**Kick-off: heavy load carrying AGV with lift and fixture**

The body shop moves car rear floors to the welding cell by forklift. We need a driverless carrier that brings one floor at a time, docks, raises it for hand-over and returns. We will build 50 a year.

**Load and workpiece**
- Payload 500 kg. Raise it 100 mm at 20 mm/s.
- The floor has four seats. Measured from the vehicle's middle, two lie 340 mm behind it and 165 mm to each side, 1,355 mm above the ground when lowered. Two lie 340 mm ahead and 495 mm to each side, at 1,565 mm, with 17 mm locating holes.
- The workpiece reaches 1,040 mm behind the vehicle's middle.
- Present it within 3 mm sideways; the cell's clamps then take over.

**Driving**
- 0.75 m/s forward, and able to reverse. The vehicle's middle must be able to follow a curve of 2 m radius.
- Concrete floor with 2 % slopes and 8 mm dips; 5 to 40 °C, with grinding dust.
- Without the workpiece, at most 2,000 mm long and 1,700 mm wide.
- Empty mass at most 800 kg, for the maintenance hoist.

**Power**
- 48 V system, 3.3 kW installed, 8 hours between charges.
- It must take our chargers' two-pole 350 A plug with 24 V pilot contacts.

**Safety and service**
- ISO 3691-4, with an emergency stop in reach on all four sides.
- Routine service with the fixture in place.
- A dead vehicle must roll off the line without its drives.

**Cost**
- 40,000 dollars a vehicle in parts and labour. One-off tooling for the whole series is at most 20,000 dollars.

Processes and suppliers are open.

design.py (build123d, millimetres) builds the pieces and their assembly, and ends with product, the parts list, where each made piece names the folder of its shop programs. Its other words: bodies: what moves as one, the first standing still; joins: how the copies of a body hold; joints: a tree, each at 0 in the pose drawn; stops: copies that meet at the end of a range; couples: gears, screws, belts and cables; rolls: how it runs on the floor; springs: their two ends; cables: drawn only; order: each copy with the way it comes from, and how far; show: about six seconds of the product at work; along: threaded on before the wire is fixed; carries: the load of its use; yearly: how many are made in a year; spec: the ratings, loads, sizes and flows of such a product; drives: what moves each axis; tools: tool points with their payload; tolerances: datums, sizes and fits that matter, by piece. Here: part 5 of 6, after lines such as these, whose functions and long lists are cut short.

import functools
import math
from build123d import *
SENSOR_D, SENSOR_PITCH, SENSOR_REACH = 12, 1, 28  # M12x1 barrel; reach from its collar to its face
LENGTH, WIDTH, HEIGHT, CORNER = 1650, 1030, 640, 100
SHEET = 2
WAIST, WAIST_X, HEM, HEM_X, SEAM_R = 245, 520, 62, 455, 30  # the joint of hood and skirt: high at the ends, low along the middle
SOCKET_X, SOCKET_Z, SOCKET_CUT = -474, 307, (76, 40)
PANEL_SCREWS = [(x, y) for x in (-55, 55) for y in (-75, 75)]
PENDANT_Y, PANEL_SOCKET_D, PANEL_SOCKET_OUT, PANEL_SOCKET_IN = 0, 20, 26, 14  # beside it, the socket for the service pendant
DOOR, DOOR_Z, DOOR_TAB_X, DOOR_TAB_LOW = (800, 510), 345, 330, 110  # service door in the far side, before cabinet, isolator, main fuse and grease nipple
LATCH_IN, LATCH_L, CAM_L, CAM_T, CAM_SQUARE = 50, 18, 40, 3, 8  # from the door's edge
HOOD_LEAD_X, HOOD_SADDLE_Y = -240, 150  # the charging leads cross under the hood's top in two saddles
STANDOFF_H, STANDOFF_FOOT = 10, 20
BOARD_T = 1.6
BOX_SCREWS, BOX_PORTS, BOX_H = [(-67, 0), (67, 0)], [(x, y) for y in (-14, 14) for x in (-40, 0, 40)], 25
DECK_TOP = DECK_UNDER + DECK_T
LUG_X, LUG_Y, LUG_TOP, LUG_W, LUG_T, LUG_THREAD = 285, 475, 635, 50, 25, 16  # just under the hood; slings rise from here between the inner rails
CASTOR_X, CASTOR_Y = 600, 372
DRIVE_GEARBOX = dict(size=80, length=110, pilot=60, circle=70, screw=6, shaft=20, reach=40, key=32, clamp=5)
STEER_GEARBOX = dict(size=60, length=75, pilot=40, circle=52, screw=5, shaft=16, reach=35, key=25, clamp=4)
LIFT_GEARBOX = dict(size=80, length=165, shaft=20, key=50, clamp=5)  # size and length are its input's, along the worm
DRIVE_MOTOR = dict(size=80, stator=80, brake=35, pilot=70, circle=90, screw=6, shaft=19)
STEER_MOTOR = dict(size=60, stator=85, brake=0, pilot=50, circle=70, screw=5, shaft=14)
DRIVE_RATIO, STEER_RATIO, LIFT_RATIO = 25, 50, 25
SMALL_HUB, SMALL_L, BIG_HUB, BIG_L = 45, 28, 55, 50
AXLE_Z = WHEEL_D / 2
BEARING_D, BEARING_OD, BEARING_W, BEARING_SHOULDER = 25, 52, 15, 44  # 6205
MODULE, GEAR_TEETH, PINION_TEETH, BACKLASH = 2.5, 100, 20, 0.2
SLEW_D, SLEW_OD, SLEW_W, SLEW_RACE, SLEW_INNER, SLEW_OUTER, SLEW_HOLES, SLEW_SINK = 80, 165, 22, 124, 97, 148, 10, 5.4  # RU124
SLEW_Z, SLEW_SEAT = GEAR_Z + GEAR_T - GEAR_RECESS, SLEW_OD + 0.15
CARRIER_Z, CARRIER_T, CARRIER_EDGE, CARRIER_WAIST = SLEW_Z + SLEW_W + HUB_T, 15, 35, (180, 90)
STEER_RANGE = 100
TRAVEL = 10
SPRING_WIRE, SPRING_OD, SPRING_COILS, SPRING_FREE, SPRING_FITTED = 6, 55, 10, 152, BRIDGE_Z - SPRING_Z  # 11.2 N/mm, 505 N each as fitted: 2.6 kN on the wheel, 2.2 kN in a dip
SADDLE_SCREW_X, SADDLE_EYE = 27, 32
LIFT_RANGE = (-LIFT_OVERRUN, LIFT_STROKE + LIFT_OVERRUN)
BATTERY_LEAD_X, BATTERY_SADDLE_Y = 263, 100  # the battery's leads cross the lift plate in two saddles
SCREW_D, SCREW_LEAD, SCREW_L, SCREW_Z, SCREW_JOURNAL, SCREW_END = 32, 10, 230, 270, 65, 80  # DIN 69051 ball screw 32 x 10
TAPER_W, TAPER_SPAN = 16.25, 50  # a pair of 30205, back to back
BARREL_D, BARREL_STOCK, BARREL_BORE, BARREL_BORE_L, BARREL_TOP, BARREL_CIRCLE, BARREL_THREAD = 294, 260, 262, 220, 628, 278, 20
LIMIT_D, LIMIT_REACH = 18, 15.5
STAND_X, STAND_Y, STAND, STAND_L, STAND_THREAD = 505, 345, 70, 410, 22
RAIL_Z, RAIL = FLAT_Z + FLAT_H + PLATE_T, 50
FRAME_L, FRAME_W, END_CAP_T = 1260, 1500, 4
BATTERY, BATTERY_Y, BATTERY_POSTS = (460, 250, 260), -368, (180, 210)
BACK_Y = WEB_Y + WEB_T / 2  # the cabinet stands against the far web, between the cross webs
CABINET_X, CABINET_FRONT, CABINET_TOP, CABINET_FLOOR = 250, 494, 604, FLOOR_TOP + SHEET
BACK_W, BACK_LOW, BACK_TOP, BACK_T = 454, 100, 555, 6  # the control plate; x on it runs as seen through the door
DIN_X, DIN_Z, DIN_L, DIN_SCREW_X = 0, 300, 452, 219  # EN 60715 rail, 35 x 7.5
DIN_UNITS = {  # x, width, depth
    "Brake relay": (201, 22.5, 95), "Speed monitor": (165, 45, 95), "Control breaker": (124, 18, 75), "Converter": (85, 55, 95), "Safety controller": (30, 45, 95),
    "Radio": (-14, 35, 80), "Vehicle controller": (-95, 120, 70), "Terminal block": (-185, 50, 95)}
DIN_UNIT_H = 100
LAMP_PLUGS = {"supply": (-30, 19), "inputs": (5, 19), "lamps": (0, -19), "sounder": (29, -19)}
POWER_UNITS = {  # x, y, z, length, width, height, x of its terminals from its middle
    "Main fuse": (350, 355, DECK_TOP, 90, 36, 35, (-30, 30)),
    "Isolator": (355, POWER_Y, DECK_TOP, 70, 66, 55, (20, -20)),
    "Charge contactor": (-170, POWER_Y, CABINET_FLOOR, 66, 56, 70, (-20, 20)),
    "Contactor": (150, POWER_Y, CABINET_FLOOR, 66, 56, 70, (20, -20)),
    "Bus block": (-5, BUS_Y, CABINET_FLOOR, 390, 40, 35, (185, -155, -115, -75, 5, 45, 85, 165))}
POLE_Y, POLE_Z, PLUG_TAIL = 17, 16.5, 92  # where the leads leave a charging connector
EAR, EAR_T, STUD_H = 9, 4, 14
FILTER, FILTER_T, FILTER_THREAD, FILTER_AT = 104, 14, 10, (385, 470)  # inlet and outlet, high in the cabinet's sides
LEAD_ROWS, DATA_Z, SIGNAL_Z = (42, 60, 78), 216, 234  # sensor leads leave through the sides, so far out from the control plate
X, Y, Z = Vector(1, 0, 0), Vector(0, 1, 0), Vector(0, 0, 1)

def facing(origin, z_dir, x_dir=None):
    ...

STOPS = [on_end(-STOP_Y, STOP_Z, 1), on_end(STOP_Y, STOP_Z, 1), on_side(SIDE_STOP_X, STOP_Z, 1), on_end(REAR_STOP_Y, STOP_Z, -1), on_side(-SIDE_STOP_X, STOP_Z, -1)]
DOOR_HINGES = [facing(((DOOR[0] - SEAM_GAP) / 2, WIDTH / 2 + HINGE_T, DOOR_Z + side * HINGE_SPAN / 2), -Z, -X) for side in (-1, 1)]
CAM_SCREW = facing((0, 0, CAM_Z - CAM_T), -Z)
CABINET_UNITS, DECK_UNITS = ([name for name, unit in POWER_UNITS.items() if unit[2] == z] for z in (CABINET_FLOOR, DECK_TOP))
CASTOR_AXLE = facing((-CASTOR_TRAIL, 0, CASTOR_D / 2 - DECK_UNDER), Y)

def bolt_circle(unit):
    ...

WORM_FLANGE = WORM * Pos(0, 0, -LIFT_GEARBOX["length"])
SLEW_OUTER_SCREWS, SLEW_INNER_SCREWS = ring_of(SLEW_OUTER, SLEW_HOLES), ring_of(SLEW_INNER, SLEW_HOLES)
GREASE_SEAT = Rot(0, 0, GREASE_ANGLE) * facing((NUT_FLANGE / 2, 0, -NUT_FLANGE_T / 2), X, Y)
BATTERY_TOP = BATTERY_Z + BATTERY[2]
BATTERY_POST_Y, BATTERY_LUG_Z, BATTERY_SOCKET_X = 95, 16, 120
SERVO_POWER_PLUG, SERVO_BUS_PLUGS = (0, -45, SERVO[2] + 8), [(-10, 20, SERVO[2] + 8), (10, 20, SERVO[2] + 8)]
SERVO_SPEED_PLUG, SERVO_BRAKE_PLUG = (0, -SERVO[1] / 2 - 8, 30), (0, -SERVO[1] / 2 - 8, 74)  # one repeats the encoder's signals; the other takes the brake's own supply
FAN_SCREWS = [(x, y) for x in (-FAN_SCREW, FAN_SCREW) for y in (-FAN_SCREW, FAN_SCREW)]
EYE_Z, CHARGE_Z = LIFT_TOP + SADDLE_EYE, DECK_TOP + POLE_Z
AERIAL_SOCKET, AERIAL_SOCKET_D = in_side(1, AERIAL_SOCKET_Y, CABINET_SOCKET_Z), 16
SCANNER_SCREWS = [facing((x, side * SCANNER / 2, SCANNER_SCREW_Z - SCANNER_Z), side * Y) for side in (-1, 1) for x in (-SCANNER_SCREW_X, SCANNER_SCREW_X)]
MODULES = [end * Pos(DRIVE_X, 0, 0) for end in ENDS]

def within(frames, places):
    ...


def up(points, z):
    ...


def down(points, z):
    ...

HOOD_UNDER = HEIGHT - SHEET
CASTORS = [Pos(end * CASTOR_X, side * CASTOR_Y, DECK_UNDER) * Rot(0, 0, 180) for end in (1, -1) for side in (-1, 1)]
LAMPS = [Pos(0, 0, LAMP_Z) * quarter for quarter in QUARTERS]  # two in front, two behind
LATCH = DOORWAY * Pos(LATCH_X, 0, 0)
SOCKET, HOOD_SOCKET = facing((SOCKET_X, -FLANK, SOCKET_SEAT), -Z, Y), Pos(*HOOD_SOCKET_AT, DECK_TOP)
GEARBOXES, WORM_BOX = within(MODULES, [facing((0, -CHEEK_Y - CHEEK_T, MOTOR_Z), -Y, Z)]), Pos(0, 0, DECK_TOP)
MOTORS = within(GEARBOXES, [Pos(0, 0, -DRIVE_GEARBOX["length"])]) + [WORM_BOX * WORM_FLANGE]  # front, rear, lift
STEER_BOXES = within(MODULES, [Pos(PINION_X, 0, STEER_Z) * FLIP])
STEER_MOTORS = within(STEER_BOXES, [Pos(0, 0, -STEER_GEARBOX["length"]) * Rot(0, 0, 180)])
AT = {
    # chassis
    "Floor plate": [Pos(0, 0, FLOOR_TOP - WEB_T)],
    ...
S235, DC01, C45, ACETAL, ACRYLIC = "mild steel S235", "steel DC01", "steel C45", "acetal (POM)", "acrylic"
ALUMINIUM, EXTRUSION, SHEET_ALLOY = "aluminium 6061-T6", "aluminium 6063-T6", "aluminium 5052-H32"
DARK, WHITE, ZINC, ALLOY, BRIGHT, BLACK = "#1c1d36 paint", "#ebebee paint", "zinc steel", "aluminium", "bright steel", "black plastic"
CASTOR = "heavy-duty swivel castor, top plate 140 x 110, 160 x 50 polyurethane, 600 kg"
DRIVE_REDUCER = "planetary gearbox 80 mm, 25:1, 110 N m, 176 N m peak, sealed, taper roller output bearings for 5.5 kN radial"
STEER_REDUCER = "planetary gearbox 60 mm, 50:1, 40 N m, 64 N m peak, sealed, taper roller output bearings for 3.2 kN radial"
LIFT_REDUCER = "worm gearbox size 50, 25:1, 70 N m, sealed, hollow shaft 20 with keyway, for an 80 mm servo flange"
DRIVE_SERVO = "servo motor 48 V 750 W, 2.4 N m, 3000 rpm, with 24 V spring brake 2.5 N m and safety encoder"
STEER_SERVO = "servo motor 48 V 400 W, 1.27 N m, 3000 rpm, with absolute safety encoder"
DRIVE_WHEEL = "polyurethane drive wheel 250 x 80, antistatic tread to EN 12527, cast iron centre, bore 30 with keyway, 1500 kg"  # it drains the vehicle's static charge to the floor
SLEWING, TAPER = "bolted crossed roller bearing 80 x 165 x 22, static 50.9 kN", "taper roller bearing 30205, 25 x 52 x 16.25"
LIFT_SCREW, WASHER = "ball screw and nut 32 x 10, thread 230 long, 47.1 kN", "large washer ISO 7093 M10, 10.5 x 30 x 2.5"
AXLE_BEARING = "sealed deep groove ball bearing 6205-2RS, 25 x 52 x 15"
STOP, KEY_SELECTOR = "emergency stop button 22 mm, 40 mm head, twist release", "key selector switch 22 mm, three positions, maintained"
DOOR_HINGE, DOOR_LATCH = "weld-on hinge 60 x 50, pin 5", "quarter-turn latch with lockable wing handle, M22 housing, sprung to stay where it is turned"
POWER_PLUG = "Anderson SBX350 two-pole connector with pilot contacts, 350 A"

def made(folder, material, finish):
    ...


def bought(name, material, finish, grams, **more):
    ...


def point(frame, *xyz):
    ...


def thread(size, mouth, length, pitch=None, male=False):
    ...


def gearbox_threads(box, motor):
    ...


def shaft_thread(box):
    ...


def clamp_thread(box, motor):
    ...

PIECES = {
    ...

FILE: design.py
    "Castor wheel": bought(CASTOR, "polyurethane", "dark grey plastic", 1350),
    "Castor bolt": {"bought": "ISO4762 M10x30"},
    "Castor nut": {"bought": "ISO4032 M10"},
    "Bumper channel": made("bumper_channel", EXTRUSION, ALLOY),
    "Safety edge": bought("safety edge 34 x 36, EPDM with switch strip and 8k2 end resistor, 24 V", "rubber EPDM", "#3a3a44 rubber", 1100),
    "Bumper screw": {"bought": "ISO7380 M5x12"},
    "Lead bush": bought("ribbed cable bush for a 10 mm hole", "rubber EPDM", "black rubber", 0.6),
    "Drive gearbox": bought(DRIVE_REDUCER, "steel", "grey steel", 1700, threads=gearbox_threads(DRIVE_GEARBOX, DRIVE_MOTOR)),
    "Drive gearbox output": bought(DRIVE_REDUCER, "steel", BRIGHT, 900, threads=[shaft_thread(DRIVE_GEARBOX)]),
    "Drive gearbox input": bought(DRIVE_REDUCER, "steel", BRIGHT, 200, threads=[clamp_thread(DRIVE_GEARBOX, DRIVE_MOTOR)]),
    "Lift gearbox": bought(LIFT_REDUCER, "aluminium", "grey paint", 2200, threads=[thread(DRIVE_MOTOR["screw"], at, 15) for at in within([WORM_FLANGE], down(bolt_circle(DRIVE_MOTOR), 0))]),
    "Lift gearbox output": bought(LIFT_REDUCER, "steel", BRIGHT, 1200),
    "Lift gearbox input": bought(LIFT_REDUCER, "steel", BRIGHT, 450, threads=[clamp_thread(LIFT_GEARBOX, DRIVE_MOTOR)]),
    "Lift gearbox screw": {"bought": "ISO4762 M8x100"},
    "Drive motor": bought(DRIVE_SERVO, "aluminium", "black paint", 1800),
    "Drive motor rotor": bought(DRIVE_SERVO, "steel", BRIGHT, 600),
    "Drive motor brake": bought(DRIVE_SERVO, "steel", "dark grey paint", 800),
    "Drive motor encoder": bought(DRIVE_SERVO, "PA6", BLACK, 200),
    "Steering gearbox": bought(STEER_REDUCER, "steel", "grey steel", 700, threads=gearbox_threads(STEER_GEARBOX, STEER_MOTOR)),
    "Steering gearbox output": bought(STEER_REDUCER, "steel", BRIGHT, 350, threads=[shaft_thread(STEER_GEARBOX)]),
    "Steering gearbox input": bought(STEER_REDUCER, "steel", BRIGHT, 90, threads=[clamp_thread(STEER_GEARBOX, STEER_MOTOR)]),
    "Steering motor": bought(STEER_SERVO, "aluminium", "black paint", 950),
    "Steering motor rotor": bought(STEER_SERVO, "steel", BRIGHT, 300),
    "Steering motor encoder": bought(STEER_SERVO, "PA6", BLACK, 150),
    "Drive clamp screw": {"bought": "ISO4762 M5x16"},
    "Steering clamp screw": {"bought": "ISO4762 M4x12"},
    "Drive motor screw": {"bought": "ISO4762 M6x20"},
    "Drive gearbox screw": {"bought": "ISO4762 M6x20"},
    "Gearbox plate": made("gearbox_plate", S235, ZINC),
    "Gearbox plate washer": {"bought": "ISO7089 M8"},
    "Gearbox plate screw": {"bought": "ISO4762 M8x25"},
    "Steering motor screw": {"bought": "ISO4762 M5x20"},
    "Steering gearbox screw": {"bought": "ISO7380 M5x16"},
    "Gearbox cup": made("gearbox_cup", ALUMINIUM, ALLOY),
    "Gearbox cup screw": {"bought": "ISO4762 M5x16"},
    "Small sprocket": bought("sprocket 08B-1, 15 teeth, bore 20, keyway 6", "steel C45", "steel", 341, threads=[thread(6, facing((0, SMALL_HUB / 2, SMALL_L / 2), Y), 12.5)]),
    "Small sprocket key": bought("parallel key DIN6885 A 6 x 6 x 32", "steel C45", BRIGHT, 9),
    "Sprocket set screw": {"bought": "ISO4026 M6x12"},
    "Axle": made("axle", C45, "blackened steel"),
    "Wheel centre": bought(DRIVE_WHEEL, "cast iron", "grey paint", 7600),
    "Wheel tyre": bought(DRIVE_WHEEL, "polyurethane", "#b5622a rubber", 1400),
    "Wheel key": bought("parallel key DIN6885 A 8 x 7 x 50", "steel C45", BRIGHT, 21),
    "Big sprocket key": bought("parallel key DIN6885 A 8 x 7 x 45", "steel C45", BRIGHT, 19),
    "Axle spacer": made("axle_spacer", C45, "blackened steel"),
    "Axle bearing inner ring": bought(AXLE_BEARING, "bearing steel 100Cr6", "ground steel", 45),
    "Axle bearing outer ring": bought(AXLE_BEARING, "bearing steel 100Cr6", "ground steel", 85),
    "Big sprocket": bought("sprocket 08B-1, 30 teeth, hub 50 long on both sides, bore 25, keyway 8", "steel C45", "steel", 1240),
    "Axle washer": bought(WASHER, "steel", ZINC, 12),
    "Axle screw": {"bought": "ISO4762 M10x20"},
    "Drive chain": bought("roller chain 08B-1, simplex, 50 pitches", "steel", "grey steel", 445),
    "Chain cheek": made("chain_cheek", S235, ZINC),
    "Motor cheek": made("motor_cheek", S235, ZINC),
    "Cheek dowel": {"bought": "ISO2338 6x20"},
    "Ring gear": made("ring_gear", C45, "blackened steel"),
    "Cable clamp": bought("clamp for two cables, 9 and 6 mm", "PA6", BLACK, 12),
    "Cable clamp screw": {"bought": "ISO4762 M5x25"},
    "Cheek screw": {"bought": "ISO4762 M10x25"},
    "Steering stop screw": {"bought": "ISO4762 M10x20"},
    "Slewing outer ring": bought(SLEWING, "bearing steel", "ground steel", 1479),
    "Slewing inner ring": bought(SLEWING, "bearing steel", "ground steel", 1121, threads=[thread(5, at, SLEW_W) for at in up(SLEW_INNER_SCREWS, SLEW_W)]),
    "Outer ring screw": {"bought": "ISO4762 M5x25"},
    "Slewing hub": made("slew_hub", ALUMINIUM, ALLOY),
    "Carrier": made("carrier", S235, ZINC),
    "Inner ring screw": {"bought": "ISO4762 M5x40"},
    "Steering limit screw": {"bought": "ISO4762 M12x35"},
    "Home sensor": bought("inductive sensor M12x1, 24 V PNP, 4 mm, non-flush", "brass", "nickel", 30, threads=[thread(SENSOR_D, Pos(), SENSOR_REACH, SENSOR_PITCH, True)]),
    "Pinion": made("pinion", C45, "blackened steel"),
    "Pinion key": bought("parallel key DIN6885 A 5 x 5 x 25", "steel C45", BRIGHT, 5),
    "Pinion washer": bought("shaft end washer 5.5 x 24 x 3", "steel", ZINC, 10),
    "Pinion screw": {"bought": "ISO7380 M5x12"},
    "Guide bush": bought("linear ball bush 25 x 40 x 112, long, sealed, with flange and pilot, 1560 N, static 3140 N", "bearing steel", "ground steel", 540),
    "Guide bush screw": {"bought": "ISO4762 M5x12"},
    "Guide post": made("guide_post", "hardened shaft steel", "ground steel"),
    "Guide post screw": {"bought": "ISO4762 M12x25"},
    "Spring": made("spring", "spring steel", "blackened steel"),
    "Bridge": made("bridge", S235, ZINC),
    "Bridge screw": {"bought": "ISO4762 M10x30"},
    "Jack screw": bought("self-locking socket cap screw M12 x 150, with a nylon patch to DIN 267-28", "steel", "blackened steel", 148, threads=[thread(12, Pos(0, 0, -114), 36, male=True)]),
    "Cable saddle": bought("cable saddle, eye 36 x 14", "PA6", BLACK, 30),
    "Saddle screw": {"bought": "ISO4762 M5x12"},
    "Lift plate": made("lift_plate", S235, ZINC),
    "Lift bolt": {"bought": "ISO4762 M10x25"},
    "Thrust housing": made("thrust_housing", C45, "blackened steel"),
    "Thrust housing screw": {"bought": "ISO4762 M8x25"},
    "Taper bearing cup": bought(TAPER, "bearing steel 100Cr6", "ground steel", 50),
    "Taper bearing cone": bought(TAPER, "bearing steel 100Cr6", "ground steel", 100),
    "Ball screw": bought(LIFT_SCREW, "bearing steel", BRIGHT, 1870, threads=[thread(BEARING_D, Pos(0, 0, 18 - SCREW_JOURNAL), 18, 1.5, True)]),
    "Ball nut": bought(LIFT_SCREW, "bearing steel", "grey steel", 935, threads=[thread(6, GREASE_SEAT, 8)]),
    "Slide washer": made("slide_washer", "PTFE", "white plastic"),
    "Ball nut washer": {"bought": "ISO7089 M8"},
    "Grease block": made("grease_block", ALUMINIUM, ALLOY),
    "Grease block screw": {"bought": "ISO4762 M5x40"},
    "Grease elbow": bought("push-in elbow M6 for a 4 mm grease hose, swivelling, 250 bar", "brass", "nickel", 13, threads=[thread(6, Pos(), 5.5, male=True)]),
    "Grease nipple": bought("grease nipple DIN 71412 A, M6", "steel", ZINC, 3.1, threads=[thread(6, Pos(), 5.5, male=True)]),
    "Ball nut screw": bought("shoulder screw 8 x 16, M6, ISO 7379, 12.9", "alloy steel 12.9", "blackened steel", 13.5, threads=[thread(6, Pos(0, 0, -2.6), 8.4, male=True)]),
    "Lock nut": bought("bearing lock nut KM5, M25x1.5, self-locking", "steel", "steel", 28, threads=[thread(BEARING_D, Pos(0, 0, 7), 7, 1.5)]),
    "Ball screw key": bought("parallel key DIN6885 A 6 x 6 x 50", "steel C45", BRIGHT, 14),
    "Ram key": made("ram_key", "phosphor bronze", "bronze"),
    "Ram key screw": {"bought": "ISO4762 M6x25"},
    "Ram foot": made("ram_foot", ALUMINIUM, ALLOY),
    "Foot ring": made("foot_ring", ACETAL, "white plastic"),
    "Ram": made("ram", C45, "#566080 chrome"),
    "Ram foot screw": {"bought": "ISO4762 M6x40"},
    "Barrel": made("barrel", ALUMINIUM, ALLOY),
    "Barrel dowel": {"bought": "ISO2338 6x20"},
    "Barrel screw": {"bought": "ISO4762 M8x30"},
    "Gland ring": made("gland_ring", ACETAL, "white plastic"),
    "Wiper": bought("rod wiper 254 x 266 x 5", "rubber NBR", "black rubber", 25),
    "Gland keeper": made("gland_keeper", S235, ZINC),
    "Keeper screw": {"bought": "ISO7380 M5x12"},
    "Limit sensor": bought("inductive sensor M18x1, 24 V PNP, flush, 8 mm on all metals (factor 1)", "brass", "nickel", 60, threads=[thread(LIMIT_D, Pos(), LIMIT_REACH, SENSOR_PITCH, True)]),
    "Ram cap": made("ram_cap", ALUMINIUM, ALLOY),
    "Ram cap screw": {"bought": "ISO10642 M6x30"},
    "Cap dowel": {"bought": "ISO2338 6x40"},
    "Battery tray": made("battery_tray", S235, ZINC),
    "Tray screw": {"bought": "ISO7380 M6x10"},
    "Battery mat": made("battery_mat", "rubber EPDM", "black rubber"),
    "Battery": bought("lithium iron phosphate battery 48 V 100 Ah with internal fuse, protection, thermistor, and CAN management with wake input and charge contact", "steel", "#24456e paint", 46000),
    "Battery strap": made("battery_strap", S235, ZINC),
    "Battery strap screw": {"bought": "ISO4762 M8x12"},
    "Cabinet shell": made("cabinet_shell", SHEET_ALLOY, ALLOY),
    "Cabinet front": made("cabinet_front", SHEET_ALLOY, ALLOY),
    "Cabinet gasket": made("cabinet_gasket", "foam", "black rubber"),
    "Cabinet lid": made("cabinet_lid", SHEET_ALLOY, ALLOY),
    "Lid standoff": {"bought": "STANDOFF M4x6"},
    "Lid screw": {"bought": "ISO7380 M4x8"},
    "Battery lead seal": bought("membrane grommet IP67 for a 16 mm hole, 11 mm cable, 2 mm panel", "rubber EPDM", "black rubber", 1.1),
    "Motor lead seal": bought("membrane grommet IP67 for a 14 mm hole, 9 mm cable, 2 mm panel", "rubber EPDM", "black rubber", 0.9),
    "Data lead seal": bought("membrane grommet IP67 for a 12 mm hole, 6 mm cable, 2 mm panel", "rubber EPDM", "black rubber", 0.8),
    "Signal lead seal": bought("membrane grommet IP67 for a 10 mm hole, 4 mm cable, 2 mm panel", "rubber EPDM", "black rubber", 0.6),
    "Panel socket": bought("M23 panel socket, 19 poles, 24 V, IP67, M20 thread", "brass", "nickel", 70, threads=[thread(PANEL_SOCKET_D, Pos(), PANEL_SOCKET_IN, 1.5, True)]),
    "Panel socket nut": bought("lock nut M20x1.5", "brass", "nickel", 5, threads=[thread(PANEL_SOCKET_D, Pos(0, 0, 3), 3, 1.5)]),
    "Aerial socket": bought("coaxial bulkhead socket, type N, IP67, M16 thread", "brass", "nickel", 50, threads=[thread(AERIAL_SOCKET_D, Pos(), PANEL_SOCKET_IN, 1.5, True)]),
    "Cabinet screw": {"bought": "ISO7380 M5x8"},
    "Control plate": made("control_plate", ALUMINIUM, ALLOY),
    "Control plate screw": {"bought": "ISO4762 M6x16"},
    "Servo drive": bought("servo drive 48 V, 20 A, 60 A peak, CANopen, with separately fed brake output, encoder output and safe torque off", "aluminium", "dark grey paint", 650),
    "Servo drive screw": {"bought": "ISO4762 M4x8"},
    "Mounting rail": bought("top-hat rail EN 60715, 35 x 7.5", "steel", ZINC, 130),
    "Mounting rail screw": {"bought": "ISO7380 M4x6"},
    "Brake relay": bought("safe brake relay 24 V 6 A, two force-guided contacts in series with feedback, PL e, rail clip", "PC-ABS V0", "yellow plastic", 180),
    "Speed monitor": bought("safe speed and position monitor for four axes, 24 V, rail clip", "PC-ABS V0", "yellow plastic", 300),
    "Control breaker": bought("DC circuit breaker 60 V, C10, rail clip", "PC-ABS V0", "white plastic", 120),
    "Terminal block": bought("plug-in terminal block, 32 ways, rail clip", "PC-ABS V0", "grey plastic", 260),
    "Converter": bought("DC converter 48 V to 24 V, 240 W, with remote on/off, rail clip", "PC-ABS V0", "light grey plastic", 700),
    "Safety controller": bought("two-channel safety controller 24 V with delayed outputs for stop category 1, rail clip", "PC-ABS V0", "yellow plastic", 350),
    "Radio": bought("wireless LAN client 24 V, rail clip", "PC-ABS V0", "blue plastic", 250),
    "Vehicle controller": bought("vehicle computer 24 V 25 W, CANopen and four Ethernet ports, rail clip", "PC-ABS V0", "dark grey plastic", 1100),
    "Board standoff": {"bought": "STANDOFF M3x14"},
    "Lamp board": made("lamp_board", "FR4", "green"),
    "Lamp board screw": {"bought": "ISO4762 M3x6"},
    "Main fuse": bought("bolt-down fuse 125 A 80 V in a covered holder", "PA6-GF30 V0", BLACK, 180),
    "Charge contactor": bought("DC contactor 48 V 150 A with auxiliary contact, coil 24 V", "PA6-GF30 V0", "dark grey plastic", 450),
    "Isolator": bought("battery isolator 48 V 200 A", "PA6-GF30 V0", "red plastic", 350),
    "Contactor": bought("DC contactor 48 V 150 A with precharge, coil 24 V", "PA6-GF30 V0", "dark grey plastic", 500),
    "Bus block": bought("two-pole covered distribution block 160 A with branch fuses", "PA6-GF30 V0", "grey plastic", 900),
    "Power unit screw": {"bought": "ISO4762 M5x12"},
    "Hood socket": bought(POWER_PLUG, "PC", "grey plastic", 330),
    "Hood socket screw": {"bought": "ISO4762 M6x40"},
    "Fan": bought("fan 92 x 25, 24 V 2 W", "PBT", BLACK, 95),
    "Fan screw": {"bought": "ISO4762 M4x35"},
    "Air filter": bought("filter unit for a 92 mm fan, G3 mat behind a snap-off grille, IP54", "ABS", "light grey plastic", 60, threads=[thread(4, at, FILTER_THREAD) for at in down(FAN_SCREWS, 0)]),
    "Filter screw": {"bought": "ISO4762 M4x10"},
    "Buzzer": bought("warning sounder 24 V 1 W", "ABS", BLACK, 50),
    "Buzzer screw": {"bought": "ISO4762 M4x12"},
    "Scanner bracket": made("scanner_bracket", S235, ZINC),
    "Scanner bracket screw": {"bought": "ISO7380 M6x12"},
    "Scanner": bought("safety laser scanner 270 degrees, 24 V 6 W, Ethernet", "aluminium", "yellow paint", 700, threads=[thread(5, at, 10) for at in SCANNER_SCREWS]),
    "Radar": bought("safety radar sensor 60 GHz, PL d, 100 by 40 degrees, 24 V 4 W", "PBT", "yellow plastic", 450),
    "Radar screw": {"bought": "ISO4762 M5x12"},
    "Code reader": bought("camera sensor for Data Matrix floor codes, 0.2 mm and 0.1 degree at 100 mm, 24 V 6 W, Ethernet", "PC-ABS", BLACK, 300, threads=[thread(5, at, 10) for at in SCANNER_SCREWS]),
    "Scanner screw": {"bought": "ISO7380 M5x10"},
    "Hood top": made("hood_top", DC01, WHITE),
    "Hood near wall": made("hood_near_wall", DC01, WHITE),
    "Hood far wall": made("hood_far_wall", DC01, WHITE),
    "Hood stiffener": made("hood_stiffener", S235, WHITE),
    "Hood screw": {"bought": "ISO7380 M5x8"},
    "Service door": made("service_door", DC01, WHITE),
    "Door tab": made("hood_tab", S235, WHITE),
    "Hatch": made("hatch", DC01, WHITE),
    "Hatch tab": made("hood_tab", S235, WHITE),
    "Hatch screw": {"bought": "ISO7380 M5x8"},
    "Door hinge leaf": bought(DOOR_HINGE, "mild steel", WHITE, 45),
    "Door hinge pin": bought(DOOR_HINGE, "mild steel", WHITE, 55),
    "Latch housing": bought(DOOR_LATCH, "zinc", "black paint", 42, threads=[thread(22, Pos(), LATCH_L, 1.5, True)]),

    "Latch wing": bought(DOOR_LATCH, "zinc", "black paint", 70, threads=[thread(6, CAM_SCREW, 12)]),
    "Latch nut": bought("lock nut M22x1.5", "steel", ZINC, 10, threads=[thread(22, Pos(0, 0, 5), 5, 1.5)]),
    "Latch cam": bought("cranked cam for a quarter-turn latch, 40 long, 8 square", "steel", ZINC, 22),
    "Latch screw": {"bought": "ISO7380 M6x10"},
    "Blanking plug": bought("blanking grommet for a 16 mm hole, 2 mm panel", "rubber", "white rubber", 1),
    "Lug plug": bought("blanking grommet for a 40 mm hole, 2 mm panel", "rubber", "white rubber", 3),
    "Hood saddle": bought("cable saddle, eye 36 x 14, to be bonded", "ABS", BLACK, 28),
    "Slot roof": made("slot_roof", DC01, DARK),
    "Slot wall": made("slot_wall", DC01, DARK),
    "Rear window": made("rear_window", ACRYLIC, "#4b4b58 plastic"),
    "Status lens": made("status_lens", ACRYLIC, "#6a6662 plastic"),
    "Status board": made("status_board", "FR4", "green"),
    "Status board screw": {"bought": "ISO4762 M3x6"},
    "Bonded standoff": bought("tapped standoff M3 x 10 on a 20 mm bonding plate", "steel", ZINC, 4, threads=[thread(3, Pos(0, 0, STANDOFF_H), STANDOFF_H - 2)]),
    "Front lamp lens": made("corner_lens", ACRYLIC, "#15151f plastic"),
    "Rear lamp lens": made("corner_lens", ACRYLIC, "clear"),
    "Lamp housing": made("lamp_housing", EXTRUSION, ALLOY),
    "LED strip": bought("amber LED strip in three rows, 24 V 3 W, self-adhesive", "silicone", "#b07c2c plastic", 12),
    "Handle": bought("recessed chest handle 124 x 84", "stainless steel 304", "stainless steel", 260),
    "Handle backing": made("handle_backing", S235, ZINC),
    "Handle screw": {"bought": "ISO7380 M4x10"},
    "Socket bracket": made("socket_bracket", S235, WHITE),
    "Charging socket": bought(POWER_PLUG, "PC", "grey plastic", 330),
    "Socket screw": {"bought": "ISO4762 M6x45"},
    "Socket nut": {"bought": "ISO4032 M6"},
    "Touch panel": bought("touch panel 5.7 inch, 24 V 5 W", "PC-ABS V0", "dark grey plastic", 450, threads=[thread(4, at, 7) for at in down(PANEL_SCREWS, 0)]),
    "Touch panel screw": {"bought": "ISO7380 M4x8"},
    "Push button": bought("panel push button 22 mm, momentary, flush, 24 V", "stainless steel 304", "stainless steel", 34, threads=[thread(22, Pos(), 16, 1, True)]),
    "Push button nut": bought("panel nut M22x1", "brass", "nickel", 5, threads=[thread(22, Pos(0, 0, 3), 3, 1)]),
    "Stop button": bought(STOP, "PA6", "yellow plastic", 14, threads=[thread(22, Pos(), 13, 1.5, True)]),
    "Stop button head": bought(STOP, "PA6", "red plastic", 14),
    "Stop contacts": bought("contact block 2 NC with fixing ring, 24 V", "PA6", "grey plastic", 32, threads=[thread(22, Pos(0, 0, -SHEET), 13, 1.5)]),
    "Key switch": bought(KEY_SELECTOR, "PA6", BLACK, 20, threads=[thread(22, Pos(), 13, 1.5, True)]),
    "Key switch key": bought(KEY_SELECTOR, "brass", "nickel", 14),
    "Key switch contacts": bought("contact block 3 NO 1 NC with fixing ring, 48 V", "PA6", "grey plastic", 32, threads=[thread(22, Pos(0, 0, -SHEET), 13, 1.5)]),
    "Aerial": bought("puck aerial 2.4 and 5 GHz, M16 stud", "ASA", BLACK, 45, threads=[thread(16, Pos(), 14, 1.5, True)]),
    "Aerial nut": bought("lock nut M16x1.5", "brass", "nickel", 5.5, threads=[thread(16, Pos(0, 0, 3), 3, 1.5)]),
    "Grommet": bought("rubber grommet for a 12 mm hole, 12 x 8, 2 mm panel", "rubber", "black rubber", 1, flexible=True),
    "Junction box": bought("M12 junction box with six plugs, 24 V", "PBT", BLACK, 260),
    "Junction box screw": {"bought": "ISO4762 M3x30"},
    "Base plate": made("base_plate", ALUMINIUM, ALLOY),
    "Base plate screw": {"bought": "ISO4762 M8x30"},
    "Split bush": bought("slit cable bush for an 18 mm hole", "rubber EPDM", "black rubber", 4.5),
    "Foot bar": made("foot_bar", ALUMINIUM, ALLOY),
    "Stand foot screw": {"bought": "ISO10642 M8x50"},
    "Stand post": made("stand_post", EXTRUSION, ALLOY),
    "Slot cover": bought("slot cover strip for profile, slot 10, cut to 410", "PP", BLACK, 8),
    "Head bar": made("head_bar", ALUMINIUM, ALLOY),
    "Stand head screw": {"bought": "ISO10642 M8x40"},
    "Flat profile": made("flat_profile", EXTRUSION, ALLOY),
    "Flat end cap": bought("end cap for 80 x 20 profile", "PA6", BLACK, 7),
    "Seat plate": made("seat_plate", ALUMINIUM, ALLOY),
    "Seat plate screw": {"bought": "ISO10642 M8x60"},
    "End rail": made("end_rail", EXTRUSION, ALLOY),
    "Inner rail": made("inner_rail", EXTRUSION, ALLOY),
    "Side rail": made("side_rail", EXTRUSION, ALLOY),
    "End cap": bought("end cap for 50 x 50 profile", "PA6", BLACK, 13),
    "Corner plate": made("corner_plate", ALUMINIUM, ALLOY),
    "Joint strap": made("joint_strap", S235, "blackened steel"),
    "Rail screw": {"bought": "ISO10642 M8x30"},
    "Strap screw": {"bought": "ISO4762 M8x20"},
    "Rest foot screw": {"bought": "ISO4762 M8x16"},
    "Slot nut": bought("T-slot nut for profile, slot 8, M8", "mild steel", ZINC, 12.6, threads=[thread(8, Pos(0, 0, 1.2), 7.6)]),
    "Part sensor": bought("diffuse light sensor M12x1, 24 V PNP, 300 mm", "PBT", BLACK, 25, threads=[thread(SENSOR_D, Pos(), SENSOR_REACH, SENSOR_PITCH, True)]),
    "Cable tie": bought("cable tie 4 mm", "PA6", BLACK, 0.3),
    "Rest foot": made("rest_foot", ALUMINIUM, "grey aluminium"),
    "Rest post screw": {"bought": "ISO4762 M8x20"},
    "Short rest": made("short_rest", C45, "grey steel"),
    "Tall rest": made("tall_rest", C45, "grey steel"),
    "Rest pad": made("rest_pad", ALUMINIUM, ALLOY),
    "Rest dowel": {"bought": "ISO2338 16x40"},
    "Locating pin": made("locating_pin", C45, "ground steel"),
    "Diamond pin": made("diamond_pin", C45, "ground steel"),
    "Car floor": bought("pressed steel rear floor of a car, the workpiece", "steel", "#aeb3c0 paint", 45000, prop=True),
}


def every(*names):
    return [f"{name}-{k + 1}" for name in names for k in range(len(AT[name]))]


def share(k, parts, *names):
    """The k-th of so many equal shares of each piece's copies."""
    return [copy for name in names for copy in every(name)[k * len(AT[name]) // parts:(k + 1) * len(AT[name]) // parts]]


def place(copy):
    name, _, number = copy.rpartition("-")
    return AT[name][int(number) - 1]


def nearest(copy, name):
    return min(every(name), key=lambda other: (place(other).position - place(copy).position).length)


# ======== Bodies, joints and drives
SIDES = ("front", "rear")
CASTOR_NAMES = [f"{end} {side} castor" for end in SIDES for side in ("right", "left")]
MOTOR = ("Drive motor", "Drive motor brake", "Drive motor encoder", "Drive motor screw")
ROTOR = ("Drive motor rotor", "Drive clamp screw")
FIXTURE = ("Base plate", "Base plate screw", "Split bush", "Foot bar", "Stand foot screw", "Stand post", "Slot cover", "Head bar", "Stand head screw", "Flat profile", "Flat end cap", "Seat plate", "Seat plate screw",
           "End rail", "Inner rail", "Side rail", "End cap", "Corner plate", "Joint strap", "Rail screw", "Strap screw", "Rest foot screw", "Slot nut", "Part sensor", "Cable tie",
           "Rest foot", "Rest post screw", "Short rest", "Tall rest", "Rest pad", "Rest dowel", "Locating pin", "Diamond pin")
bodies = {"frame": every("Floor plate"),
          "ram": every("Ram foot", "Foot ring", "Ram", "Ram foot screw", "Ram key", "Ram key screw", "Ball nut", "Slide washer", "Ball nut washer", "Ball nut screw", "Ram cap", "Ram cap screw", "Cap dowel", *FIXTURE)
          + share(0, 2, "Grease elbow") + share(2, 3, "Junction box", "Junction box screw") + every("Car floor"),
          "lift screw": every("Ball screw", "Ball screw key", "Taper bearing cone", "Lock nut", "Lift gearbox output"),
          "lift rotor": every("Lift gearbox input") + share(2, 3, *ROTOR),
          "door": every("Service door", "Door hinge leaf", "Latch housing", "Latch nut"),
          "door latch": every("Latch wing", "Latch cam", "Latch screw")}


def hinge(name, on, frame, **more):
    """A joint about a frame's z that moves the body of the same name."""
    return {"name": name, "type": "hinge", "on": on, "moves": name, "at": frame.position, "axis": frame.z_axis.direction, **more}


joints = [{"name": "lift", "type": "slide", "on": "frame", "moves": "ram", "at": [0, 0, BARREL_TOP], "axis": Z, "range": LIFT_RANGE},
          hinge("lift screw", "frame", Pos(0, 0, SCREW_Z - TAPER_SPAN / 2)), hinge("lift rotor", "frame", MOTORS[2]),
          hinge("door", "frame", DOOR_HINGES[0], range=[0, 180], after={"door latch": 90}, holds_by=["Latch cam-1", "Door tab-1"]),
          hinge("door latch", "door", LATCH, holds_by=["Latch wing-1", "Latch housing-1"])]
couples = [{"follows": "lift screw", "drive": "lift", "ratio": -360 / SCREW_LEAD, "between": ["Ball screw-1", "Ball nut-1"], "unit": True},
           {"follows": "lift rotor", "drive": "lift screw", "ratio": LIFT_RATIO, "between": ["Lift gearbox input-1", "Lift gearbox output-1"], "unit": True}]
stops = [{"joint": "lift", "at": end, "between": ["Ram key-1", "Barrel-1"]} for end in LIFT_RANGE]
stops += [{"joint": "door", "at": 0, "between": ["Service door-1", "Door tab-4"]}, {"joint": "door", "at": 180, "between": ["Door hinge leaf-1", "Door hinge pin-1"]}]
# Ratings are the most that the servo drives are set to give; motors and gearing give more. With the payload the lift takes 6.6 kN, a wheel 50 N m, the steering 55 N m.
# A tyre grips with 198 N m on a floor of friction 0.6, and 164 in a dip. Once rolling, a wheel is limited to 150 N m; the stop ramp asks 112, and its brake gives 125.
drives = [{"joint": "lift", "by": ["Drive motor-3", "Drive motor rotor-3"], "rated": 8000, "peak": 12000, "speed": 20, "brake": True}]
springs, wheels = [], []

for k, (side, module) in enumerate(zip(SIDES, MODULES)):
    n = k + 1
    bodies[f"{side} suspension"] = share(k, 2, "Carrier", "Guide bush", "Guide bush screw", "Jack screw", "Slewing hub", "Slewing inner ring", "Inner ring screw", "Steering limit screw", "Home sensor",
                                         "Gearbox cup", "Gearbox cup screw", "Steering gearbox", "Steering gearbox screw", "Steering motor", "Steering motor encoder", "Steering motor screw")
    bodies[f"{side} steering"] = share(k, 2, "Ring gear", "Cable clamp", "Cable clamp screw", "Chain cheek", "Motor cheek", "Cheek dowel", "Cheek screw", "Steering stop screw", "Slewing outer ring", "Outer ring screw",
                                       "Axle bearing outer ring", "Drive chain", "Gearbox plate", "Gearbox plate washer", "Gearbox plate screw", "Drive gearbox", "Drive gearbox screw") + share(k, 3, *MOTOR)
    bodies[f"{side} sprocket"] = share(k, 2, "Drive gearbox output", "Small sprocket", "Small sprocket key", "Sprocket set screw")
    bodies[f"{side} rotor"] = share(k, 2, "Drive gearbox input") + share(k, 3, *ROTOR)
    bodies[f"{side} wheel"] = share(k, 2, "Axle", "Wheel centre", "Wheel tyre", "Wheel key", "Axle spacer", "Axle bearing inner ring", "Big sprocket", "Big sprocket key", "Axle washer", "Axle screw")
    bodies[f"{side} pinion"] = share(k, 2, "Pinion", "Pinion key", "Pinion washer", "Pinion screw", "Steering gearbox output")
    bodies[f"{side} steering rotor"] = share(k, 2, "Steering motor rotor", "Steering gearbox input", "Steering clamp screw")
    joints += [{"name": f"{side} suspension", "type": "slide", "on": "frame", "moves": f"{side} suspension", "at": point(module, 0, 0, CARRIER_Z), "axis": Z, "range": [-TRAVEL, TRAVEL], "holds_by": "load"},
               hinge(f"{side} steering", f"{side} suspension", module * Pos(0, 0, SLEW_Z + SLEW_W / 2), range=[-STEER_RANGE, STEER_RANGE]),
               hinge(f"{side} wheel", f"{side} steering", facing(point(module, 0, 0, AXLE_Z), Y)),
               hinge(f"{side} pinion", f"{side} suspension", STEER_BOXES[k]), hinge(f"{side} steering rotor", f"{side} suspension", STEER_MOTORS[k]),
               hinge(f"{side} sprocket", f"{side} steering", GEARBOXES[k]), hinge(f"{side} rotor", f"{side} steering", MOTORS[k])]
    couples += [{"follows": f"{side} pinion", "drive": f"{side} steering", "ratio": GEAR_TEETH / PINION_TEETH, "between": [f"Pinion-{n}", f"Ring gear-{n}"]},
                {"follows": f"{side} steering rotor", "drive": f"{side} pinion", "ratio": STEER_RATIO, "between": [f"Steering gearbox input-{n}", f"Steering gearbox output-{n}"], "unit": True},
                {"follows": f"{side} sprocket", "drive": f"{side} wheel", "between": [f"Small sprocket-{n}", f"Big sprocket-{n}"], "belt": f"Drive chain-{n}"},
                {"follows": f"{side} rotor", "drive": f"{side} sprocket", "ratio": DRIVE_RATIO, "between": [f"Drive gearbox input-{n}", f"Drive gearbox output-{n}"], "unit": True}]
    bush, jack, bridge = (share(k, 2, name)[0] for name in ("Guide bush", "Jack screw", "Bridge"))
    stops += [{"joint": f"{side} suspension", "at": -TRAVEL, "between": [jack, bridge]}, {"joint": f"{side} suspension", "at": TRAVEL, "between": [bush, bridge]}]
    springs += [{"copy": spring, "from": [f"{side} suspension", place(spring).position], "to": ["frame", point(place(spring), 0, 0, SPRING_FITTED)]} for spring in share(k, 2, "Spring")]
    drives += [{"joint": f"{side} wheel", "by": [f"Drive motor-{n}", f"Drive motor rotor-{n}"], "rated": 100, "peak": 250, "speed": 344, "brake": True},
               {"joint": f"{side} steering", "by": [f"Steering motor-{n}", f"Steering motor rotor-{n}"], "rated": 100, "peak": 200, "speed": 45}]
    wheels.append([f"{side} wheel", f"Wheel tyre-{n}"])
for k, (name, castor) in enumerate(zip(CASTOR_NAMES, CASTORS)):
    bodies[name], bodies[f"{name} wheel"] = [f"Castor fork-{k + 1}"], [f"Castor wheel-{k + 1}"]
    joints += [hinge(name, "frame", castor), hinge(f"{name} wheel", name, facing((castor * CASTOR_AXLE).position, Y))]
    wheels.append([f"{name} wheel", f"Castor wheel-{k + 1}"])


# ======== Joins
def joined(how, these, name):
    """Each of these copies, with the nearest copy of the named piece."""
    return [[copy, nearest(copy, name), how] for copy in these]


def end_of(copy):
    return 1 if place(copy).position.X > 0 else 2


LENSES, SKIRTS = every("Front lamp lens", "Rear lamp lens"), every("Front skirt", "Skirt")
LEAD_SEALS, PINS = every("Battery lead seal", "Motor lead seal", "Data lead seal", "Signal lead seal"), every("Rest dowel", "Locating pin", "Diamond pin")
# Every screw and nut of the castors, drives, lift and fixture goes in with medium-strength thread locker, but for the jack screws
joins = [
    # chassis: MIG fillets, stitched along the skirts
    *[[web, "Floor plate-1", "weld"] for web in every("Long web", "Cross web")],
    *[[web, other, "weld"] for web in every("Long web") for other in every("Cross web", "End plate", "Wheel guard", "Deck")],
    *[[f"{name}-{n}", f"Deck-{n}", "weld"] for n in (1, 2) for name in ("Cross web", "End plate")],
    *[[skirt, other, "weld"] for skirt, deck in zip(SKIRTS, every("Deck")) for other in (deck, "Floor plate-1")],
    *[[tab, SKIRTS[end_of(tab) - 1], "weld"] for tab in every("Hood tab")], *[[post, f"Deck-{end_of(post)}", "weld"] for post in every("Lifting post")],
    *joined("weld", every("Lifting lug"), "Lifting post"),
    # hood: TIG seams, ground flush; lenses and standoffs bonded in
    ["Hood near wall-1", "Hood far wall-1", "weld"], *[[copy, "Hood top-1", "weld"] for copy in every("Hood near wall", "Hood far wall", "Hood stiffener")], ["Socket bracket-1", "Hood near wall-1", "weld"],
    *[[tab, "Hood far wall-1", "weld"] for tab in every("Door tab", "Hatch tab", "Door hinge pin")], *joined("weld", every("Door hinge leaf"), "Service door"),
    *[["Slot roof-1", copy, "weld"] for copy in every("Hood near wall", "Hood far wall", "Slot wall")],
    *[[standoff, "Hood near wall-1" if k < 6 else "Hood top-1", "glue"] for k, standoff in enumerate(every("Bonded standoff"))],
    *[[lens, "Hood near wall-1", "glue"] for lens in every("Rear window", "Status lens") + LENSES[1:]], [LENSES[0], "Hood far wall-1", "glue"],
    *[[housing, lens, "glue"] for housing, lens in zip(every("Lamp housing"), LENSES)],
    *[[strip, housing, "glue"] for strip, housing in zip(every("LED strip"), every("Lamp housing"))],
    *joined("snap", every("Grommet", "Blanking plug", "Lug plug"), "Hood top"), *joined("glue", every("Hood saddle"), "Hood top"),
    *[[bush, plate, "press"] for bush, plate in zip(every("Lead bush"), every("End plate", "Deck", "Deck"))], *joined("press", every("Split bush"), "Base plate"),
    *joined("press", every("Safety edge"), "Bumper channel"),  # its rubber foot is rolled in under the channel's lips
    # drives
    *joined("press", every("Axle bearing inner ring"), "Axle"),
    *[[dowel, nearest(dowel, "Chain cheek" if place(dowel).position.X * place(dowel).position.Y < 0 else "Motor cheek"), "press"] for dowel in every("Cheek dowel")],
    *[[rotor, hub, "clamp"] for rotor, hub in zip(every("Drive motor rotor"), every("Drive gearbox input", "Lift gearbox input"))], *joined("clamp", every("Steering motor rotor"), "Steering gearbox input"),
    *joined("press", every("Taper bearing cup"), "Thrust housing"), *joined("press", every("Barrel dowel"), "Lift plate"), *joined("press", every("Cap dowel"), "Ram"),
    # electrics and fixture
    ["Cabinet front-1", "Cabinet shell-1", "weld"], ["Cabinet gasket-1", "Cabinet front-1", "glue"], *joined("snap", LEAD_SEALS, "Cabinet shell"),
    *joined("press", every("Lid standoff"), "Cabinet front"), *joined("press", every("Board standoff"), "Control plate"),
    *joined("clamp", every(*DIN_UNITS), "Mounting rail"),  # each has a spring latch, and clips on and off from the front
    *joined("press", every("End cap"), "End rail"), *joined("press", every("Flat end cap"), "Flat profile"), *joined("press", PINS, "Rest pad"),
    *[[pin, post, "press"] for pin, post in zip(PINS, every("Short rest", "Tall rest"))],
    *[["Car floor-1", pad, "rests"] for pad in every("Rest pad")],
]


# ======== Order of assembly
# In service, the door opens on the isolator, the main fuse, the lift's grease nipple, both filters, the hood's four plugs and the cabinet's lid; each hatch opens on a chain and its steering gears.
# The finished vehicle is slung by four eye bolts, through the plugged holes in the hood's top. The battery is charged in place. Only to renew it or a drive module,
# the fixture's two leads are unplugged at its box and drawn down through the base plate; then the fixture (six screws, two dowels) and the unplugged hood (ten screws) lift off.
def put(these, way=None, travel=0):
    return [{"put": these, "from": way, "travel": travel} if way is not None else {"put": these}]


def fit(these, travel=60, sign=1):
    """Screws and the like, each along its own z; those that come the same way go in one step."""
    ways = {}
    for copy in these:
        ways.setdefault(tuple(round(sign * v, 3) + 0 for v in place(copy).z_axis.direction), []).append(copy)
    return [step for way, some in ways.items() for step in put(some, way, travel)]


def built(name, steps, way, travel):
    """A group that is built on the bench, then brought in."""
    return [{"group": name, "steps": steps}, *put([f"@{name}"], way, travel)]


def dodging(these, path):
    """Copies that must go round something; path gives the moves that lead out from a place."""
    ways = {}
    for copy in these:
        ways.setdefault(tuple(tuple(move) for move in path(place(copy).position)), []).append(copy)
    return [{"put": some, "path": way} for way, some in ways.items()]


def skirt_steps(n):
    return put([SKIRTS[n - 1]]) + put([tab for tab in every("Hood tab") if end_of(tab) == n], Z, WAIST)


def from_under_hood(these, out, aside=-260 * X):
    """These come up through the hood's open bottom, behind the slot's roof; out is the move that frees them."""
    return [{"put": these, "path": [out, -60 * Z, aside, -HEIGHT * Z]}]


def through_mouth(these, out, *aside):
    """These come in through the cabinet's mouth; out is the move along their own z that frees them."""
    return [{"put": [copy], "path": [place(copy).z_axis.direction * out, *aside, (CABINET_FRONT - BACK_Y + 20) * Y]} for copy in these]


def lamp_steps(k):
    inward = point(LAMPS[k], -1, -1, 0) - LAMPS[k].position
    housing = {"group": f"lamp {k + 1}", "steps": put([f"Lamp housing-{k + 1}"]) + put([f"LED strip-{k + 1}"], -inward, 30)}
    return from_under_hood([LENSES[k]], 30 * inward, 200 * inward) + [housing] + from_under_hood([f"@lamp {k + 1}"], 30 * inward, 200 * inward)


def gearmotor(gearbox, kind, k, parts):
    motor = share(k, parts, *[name for name in AT if name.startswith(f"{kind} motor") and not name.endswith("screw")])
    return put(gearbox) + put(motor, -place(motor[0]).z_axis.direction, 60) + fit(share(k, parts, f"{kind} motor screw"), 160) + fit(share(k, parts, f"{kind} clamp screw"), 80)


def gearbox(kind):
    return f"{kind} gearbox", f"{kind} gearbox output", f"{kind} gearbox input"


def drive_module(k):
    side, chain_side = SIDES[k], (-Y, Y)[k]
    own = lambda *names: share(k, 2, *names)
    inner, outer, spacers = own("Axle bearing inner ring"), own("Axle bearing outer ring"), own("Axle spacer")
    steering = (gearmotor(own(*gearbox("Steering")), "Steering", k, 2) + put(own("Gearbox cup"), -Z, 80) + fit(own("Steering gearbox screw"))
                + fit(own("Pinion key"), 10) + put(own("Pinion"), -Z, 60) + fit(own("Pinion washer")) + fit(own("Pinion screw")))
    carrier = (put(own("Carrier")) + fit(own("Guide bush", "Steering limit screw", "Home sensor")) + fit(own("Guide bush screw"), 120)
               + built(f"{side} steering gearmotor", steering, Z, 100) + fit(own("Gearbox cup screw"), 200))
    traction = (gearmotor(own(*gearbox("Drive")), "Drive", k, 3) + put(own("Gearbox plate"), chain_side, 60) + fit(own("Drive gearbox screw"))
                + fit(own("Small sprocket key"), 10) + put(own("Small sprocket"), chain_side, 50) + fit(own("Sprocket set screw"), 20))
    head = put(own("Ring gear")) + put(own("Cable clamp"), -Z, 30) + fit(own("Cable clamp screw"))
    return (put(own("Axle")) + fit(own("Wheel key"), 20) + put(own("Wheel centre", "Wheel tyre"), chain_side, 180) + put(spacers[:1], chain_side, 100)
            + put([inner[0], outer[0]], chain_side, 100) + put([inner[1], outer[1]], -chain_side, 40) + put(own("Chain cheek"), chain_side, 100) + put(own("Motor cheek"), -chain_side, 40)
            + built(f"{side} drive gearmotor", traction, chain_side, 320) + fit(own("Gearbox plate washer")) + fit(own("Gearbox plate screw"))
            + put(spacers[1:], chain_side, 80) + fit(own("Big sprocket key"), 10) + put(own("Big sprocket"), chain_side, 70) + fit(own("Axle washer")) + fit(own("Axle screw"))
            + [{"put": own("Drive chain"), "in_place": "opened"}]
            + put(own("Cheek dowel"), Z, 30) + built(f"{side} fork head", head, Z, 60) + fit(own("Cheek screw", "Steering stop screw"))
            + put(own("Slewing outer ring", "Slewing inner ring"), Z, 30) + fit(own("Outer ring screw")) + put(own("Slewing hub"), Z, 30)
            + built(f"{side} carrier", carrier, Z, 130) + fit(own("Inner ring screw")))


ram_steps = (put(every("Ram foot")) + put(every("Foot ring"), Z, 40) + put(every("Ram"), Z, 30) + fit(every("Ram foot screw"))
             + put(every("Slide washer"), -Z, 20) + put(every("Ball screw", "Ball nut"), -Z, 260) + fit(every("Ball nut washer"), 190) + fit(every("Ball nut screw"), 190) + fit(share(0, 2, "Grease elbow"), 110))
lift_steps = (put(every("Lift plate")) + put(every("Thrust housing", "Barrel dowel"), Z, 30) + fit(every("Thrust housing screw"), 80)
              + put(share(0, 2, "Taper bearing cup", "Taper bearing cone"), Z, 40) + built("ram", ram_steps, Z, 280) + put(share(1, 2, "Taper bearing cup", "Taper bearing cone"), -Z, 130) + fit(every("Lock nut"), 110)
              + put(every("Barrel"), Z, 490) + fit(every("Barrel screw", "Limit sensor", "Ram key")) + fit(every("Ram key screw"))
              + put(every("Gland ring"), Z, 100) + put(every("Wiper"), Z, 80) + put(every("Gland keeper"), Z, 80) + fit(every("Keeper screw"), 80) + put(every("Cap dowel"), Z, 30) + put(every("Ram cap"), Z, 40) + fit(every("Ram cap screw"))
              + fit(every("Ball screw key"), 10) + built("lift gearmotor", gearmotor(every(*gearbox("Lift")), "Drive", 2, 3), -Z, 100) + fit(every("Lift gearbox screw"), 110))
rail_steps = put(every("Mounting rail")) + put(every(*DIN_UNITS), X, DIN_L)
control_steps = (put(every("Control plate")) + put(every("Board standoff"), -Y, 20) + put(every("Servo drive", "Lamp board"), Y, 40) + built("rail units", rail_steps, Y, 40)
                 + fit(every("Servo drive screw", "Lamp board screw", "Mounting rail screw"), 110))
cabinet_steps = (put(every("Cabinet shell")) + built("cabinet front", put(every("Cabinet front")) + put(every("Lid standoff"), -Y, 20), Y, CABINET_FRONT - BACK_Y + 20) + put(every("Cabinet gasket"), Y, 20) + fit(LEAD_SEALS, 20)
                 + [{"group": "control plate", "steps": control_steps}, {"put": ["@control plate"], "path": [20 * Y, (DOOR_Z - (BACK_LOW + BACK_TOP) / 2) * Z, (CABINET_FRONT - BACK_Y) * Y]}] + fit(every("Cabinet screw"), 20)
                 + fit(every("Air filter", "Aerial socket") + every("Panel socket")[:2], 30) + through_mouth(every("Aerial nut")[1:] + every("Panel socket nut")[:2], 40, -10 * Z)
                 + through_mouth(every("Fan"), 30) + through_mouth(every("Fan screw", "Filter screw"), 40))
grease_steps = put(every("Grease block")) + fit(every("Grease nipple") + share(1, 2, "Grease elbow"), 20)
hood_steps = (put(every("Hood top")) + put(every("Hood stiffener"), -Z, 50) + put(every("Hood near wall"), -Z, 40) + put(every("Hood far wall"), -Z, 600)
              + dodging(every("Door tab", "Hatch tab"), lambda at: [-30 * Y, -HEIGHT * Z]) + put(every("Slot roof"), -Z, 300) + put(every("Slot wall"), -Z, 240) + put(every("Socket bracket"), Y, 40)
              + put(every("Service door", "Hatch"), Y, 30) + fit(every("Hatch screw"), 30) + put(every("Door hinge leaf", "Door hinge pin"), Y, 30)
              + put(every("Latch housing", "Latch wing"), Y, 40) + fit(every("Latch nut"), 30) + put(every("Latch cam"), -Y, 30) + fit(every("Latch screw"), 30)
              + put(every("Hood saddle") + every("Bonded standoff")[6:], -Z, HEIGHT) + fit(every("Bonded standoff")[:6], 30) + put(every("Rear window", "Status lens"), X, 40) + put(every("Status board"), X, 30) + fit(every("Status board screw"), 30)
              + [step for k in range(4) for step in lamp_steps(k)]
              + fit(every("Handle"), 40) + fit(every("Handle backing"), 40, -1) + fit(every("Handle screw"), 30) + put(every("Charging socket"), Y, 120) + fit(every("Socket screw"), SOCKET_Z) + dodging(every("Socket nut"), lambda at: [15 * Z, 120 * Y, -400 * Z])
              + put(every("Touch panel", "Push button", "Grommet", "Blanking plug", "Lug plug"), Z, 50) + from_under_hood(every("Touch panel screw", "Push button nut"), -40 * Z)
              + [step for k in range(5) for step in put(share(k, 5, "Stop button", "Stop button head"), STOPS[k].z_axis.direction, 30)] + put(every("Key switch", "Key switch key"), X, 30)
              + from_under_hood(every("Stop contacts")[:2] + every("Key switch contacts"), -30 * X) + fit(every("Stop contacts")[2:4], 30, -1) + from_under_hood(every("Stop contacts")[4:], 30 * Y)
              + fit(every("Aerial") + every("Panel socket")[2:], 30) + from_under_hood(every("Aerial nut")[:1] + every("Panel socket nut")[2:], -30 * X) + fit(every("Junction box")[:2], HEIGHT) + fit(every("Junction box screw")[:4], HEIGHT))
stand_steps = (put(every("Base plate")) + put(every("Foot bar", "Split bush") + every("Junction box")[2:], Z, 30) + put(every("Stand post"), Z, 30) + fit(every("Stand foot screw") + every("Junction box screw")[4:])
               + put(every("Slot cover"), Z, STAND_L + 10) + put(every("Head bar"), Z, 30) + fit(every("Stand head screw")) + put(every("Flat profile"), Z, 30) + fit(every("Flat end cap")) + put(every("Seat plate"), Z, 30) + fit(every("Seat plate screw", "Part sensor")))


def rail_with_nuts(rail):
    """A rail on the bench, with its slot nuts slid in from one end."""
    run = place(rail).z_axis.direction
    nuts = [nut for nut in every("Slot nut") if abs(place(nut).x_axis.direction.dot(run)) > 0.5 and (place(nut).position - place(rail).position).cross(run).length < RAIL / 2]
    return put([rail]) + put(nuts, run, FRAME_W)


def rest_steps(k):
    post = every("Short rest", "Tall rest")[k]
    return put([f"Rest foot-{k + 1}"]) + put([post], Z, 30) + fit([f"Rest post screw-{k + 1}"], 40)


frame_steps = (rail_with_nuts("End rail-1") + [step for rail in every("Side rail", "Inner rail") + ["End rail-2"] for step in built(rail.lower(), rail_with_nuts(rail), Z, 70)]
               + put(every("Corner plate", "Joint strap"), -Z, 30) + fit(share(1, 2, "Rail screw") + every("Strap screw", "End cap"), 60)
               + [step for k in range(4) for step in built(f"rest {k + 1}", rest_steps(k), Z, 320)] + fit(every("Rest foot screw"), 320) + put(every("Rest pad"), Z, 260) + put(PINS, Z, 300))
order = (put(every("Floor plate")) + put(every("Long web"), Z, 40) + put(every("Cross web", "Wheel guard"), Z, 180) + fit(every("End plate"), 30) + put(every("Deck"), Z, 40) + put(every("Lifting post"), Z, 30) + put(every("Lifting lug"), Z, 30)
         + built("front skirt", skirt_steps(1), X, LENGTH) + built("rear skirt", skirt_steps(2), -X, LENGTH)
         + [step for k in range(4) for step in put(share(k, 4, "Castor plate", "Castor fork", "Castor wheel"), -Z, 200)] + fit(every("Castor bolt")) + dodging(every("Castor nut"), lambda at: [-17 * Z, math.copysign(25, at.Y - math.copysign(CASTOR_Y, at.Y)) * Y, -200 * Z])
         + dodging(every("Lead bush")[:2], lambda at: [math.copysign(16, -at.X) * X, -100 * Z]) + fit(every("Lead bush")[2:]) + put(every("Guide post"), Z, 80) + fit(every("Guide post screw"), 200)
         + built("front drive", drive_module(0), Z, 560) + built("rear drive", drive_module(1), Z, 560)
         + put(every("Spring"), Z, 200) + put(every("Bridge"), Z, 120) + put(share(0, 2, "Cable saddle"), Z, 120) + fit(every("Bridge screw", "Jack screw") + share(0, 2, "Saddle screw"), 200)
         + built("lift", lift_steps, Z, 500) + fit(every("Lift bolt"), 500) + put(share(1, 2, "Cable saddle"), Z, 500) + fit(share(1, 2, "Saddle screw"), 500)
         + built("cabinet", cabinet_steps, Z, 640) + fit(every("Control plate screw"), 300)
         + through_mouth(every(*CABINET_UNITS)[::-1], 100) + through_mouth(every("Power unit screw")[:6], 100) + put(every("Cabinet lid"), Y, 30) + fit(every("Lid screw"), 30)
         + fit(every(*DECK_UNITS, "Hood socket", "Buzzer", "Battery tray", "Scanner bracket", "Radar"), 640) + built("grease point", grease_steps, Z, 640)
         + fit(every("Power unit screw")[6:] + every("Hood socket screw", "Buzzer screw", "Tray screw", "Scanner bracket screw", "Radar screw", "Grease block screw"), 640)
         + fit(every("Battery mat", "Scanner", "Code reader"), 640)
         + dodging(every("Scanner screw"), lambda at: [math.copysign(30, at.Y) * Y, math.copysign(200, at.Z - DECK_TOP) * Z]) + put(every("Battery"), Z, 640) + put(every("Battery strap"), Z, 500) + fit(every("Battery strap screw"), 500)
         + put(["Bumper channel-1"], X, 80) + put(["Bumper channel-2"], -X, 80) + fit(every("Bumper screw"), 40) + put(["Safety edge-1"], X, 90) + put(["Safety edge-2"], -X, 90)
         + built("hood", hood_steps, Z, 640) + fit(every("Hood screw"), 30)
         + built("stands", stand_steps, Z, 30) + fit(every("Base plate screw"), 40)
         + built("top frame", frame_steps, Z, 30) + dodging(share(0, 2, "Rail screw"), lambda at: [-40 * Z, math.copysign(FRAME_W / 2, at.Y) * Y])
         + [{"put": every("Cable tie"), "in_place": "tied"}] + put(every("Car floor"), Z, 450))


# ======== Cables
def cable(d, *stretches, finish="black rubber"):
    """A cable along straight runs with rounded corners. Each stretch is a body, then the corners that it holds."""
    corners = [(body, Vector(at)) for body, *points in stretches for at in points]
    runs = [(b - a).normalized() for (_, a), (_, b) in zip(corners, corners[1:])]
    through = [[*corners[0], runs[0]]]
    for (body, at), before, after in zip(corners[1:], runs, runs[1:]):
        back = 3.5 * d * math.tan(math.radians(before.get_angle(after)) / 2)
        through += [[body, at - before * back, before], [body, at + after * back, after]]
    return {"d": d, "finish": finish, "through": through + [[*corners[-1], runs[-1]]]}


def at_z(at, z):
    return Vector(at.X, at.Y, z)


def loop(d, a, b, z, finish="black rubber"):
    """From one upright terminal to another, by way of the height z."""
    return cable(d, ("frame", a, at_z(a, z), at_z(b, z), b), finish=finish)


def stud(name, k):
    x, y, z, _, _, high, terminals = POWER_UNITS[name]
    return Vector(x + terminals[k], y, z + high + STUD_H)


def plug(name, along, out, edge):
    """A plug on the top (edge 1) or the bottom (edge -1) of a rail unit; along is toward the front."""
    return point(AT[name][0], -along, edge * DIN_UNIT_H / 2, out)


def lamp_plug(name, out=0):
    return point(AT["Lamp board"][0], *LAMP_PLUGS[name], BOARD_T + out)


def port(box, k):
    return point(AT["Junction box"][box], *BOX_PORTS[k], BOX_H + 20)


def from_port(box, k, z, *corners):
    return cable(4, ("frame", port(box, k), at_z(port(box, k), z), *corners))


def run_to(d, start, z, *corners, finish="black rubber"):
    """Up or down from an upright plug to the height z, then on."""
    return cable(d, ("frame", start, at_z(start, z), *corners), finish=finish)


def through_saddles(aside, start, end):
    """Along the saddles on the lift plate, from one y to another."""
    return [(BATTERY_LEAD_X + aside, y, EYE_Z) for y in (start, end)]


def charging_lead(side):
    """From the socket in the hood's wall, across under its top, and down to the plug behind the door: plus (1), minus (-1) or the pilot pair (0)."""
    tail, contact = point(SOCKET, PLUG_TAIL, side * POLE_Y, POLE_Z), point(HOOD_SOCKET, 14 if side else -16, side * POLE_Y, POLE_Z)
    x, z, drop = HOOD_LEAD_X + side * 10, HOOD_UNDER - SADDLE_EYE, point(HOOD_SOCKET, -60, side * POLE_Y, POLE_Z)
    return cable(11 if side else 4, ("frame", tail, tail + 90 * Y, at_z(tail + 90 * Y, 450 - side * 10), (x, -250, z), (x, 185 + side * 5, z), at_z(drop, z), drop, contact), finish=RED if side > 0 else "black rubber")


def from_battery(x, aside, turn):
    """From a terminal on the battery, down to the saddles and through them."""
    return (x, LUG_Y + 18, LUG_Z), (x, turn, LUG_Z), *through_saddles(aside, turn + 40, 150)


def lead_plug(name, along, row):
    """A plug whose lead runs straight to its seal in the cabinet's side."""
    return plug(name, along, LEAD_ROWS[row], -1)


def brake_plug(name, along):
    return point(SERVOS[name], *SERVO_BRAKE_PLUG) + along * X


RED = "red rubber"
SERVOS = dict(zip(("front wheel", "front steering", "lift", "rear steering", "rear wheel"), AT["Servo drive"]))
LUG_Z, LUG_Y = BATTERY_TOP + BATTERY_LUG_Z, BATTERY_Y + BATTERY_POST_Y
CHARGE_PLUS, CHARGE_PILOT, CHARGE_MINUS = (point(HOOD_SOCKET, PLUG_TAIL, side * POLE_Y, POLE_Z) for side in (1, 0, -1))
BUS_IN, TORQUE_OFF_IN = point(SERVOS["front wheel"], *SERVO_BUS_PLUGS[0]), point(SERVOS["rear wheel"], *SERVO_BUS_PLUGS[1])
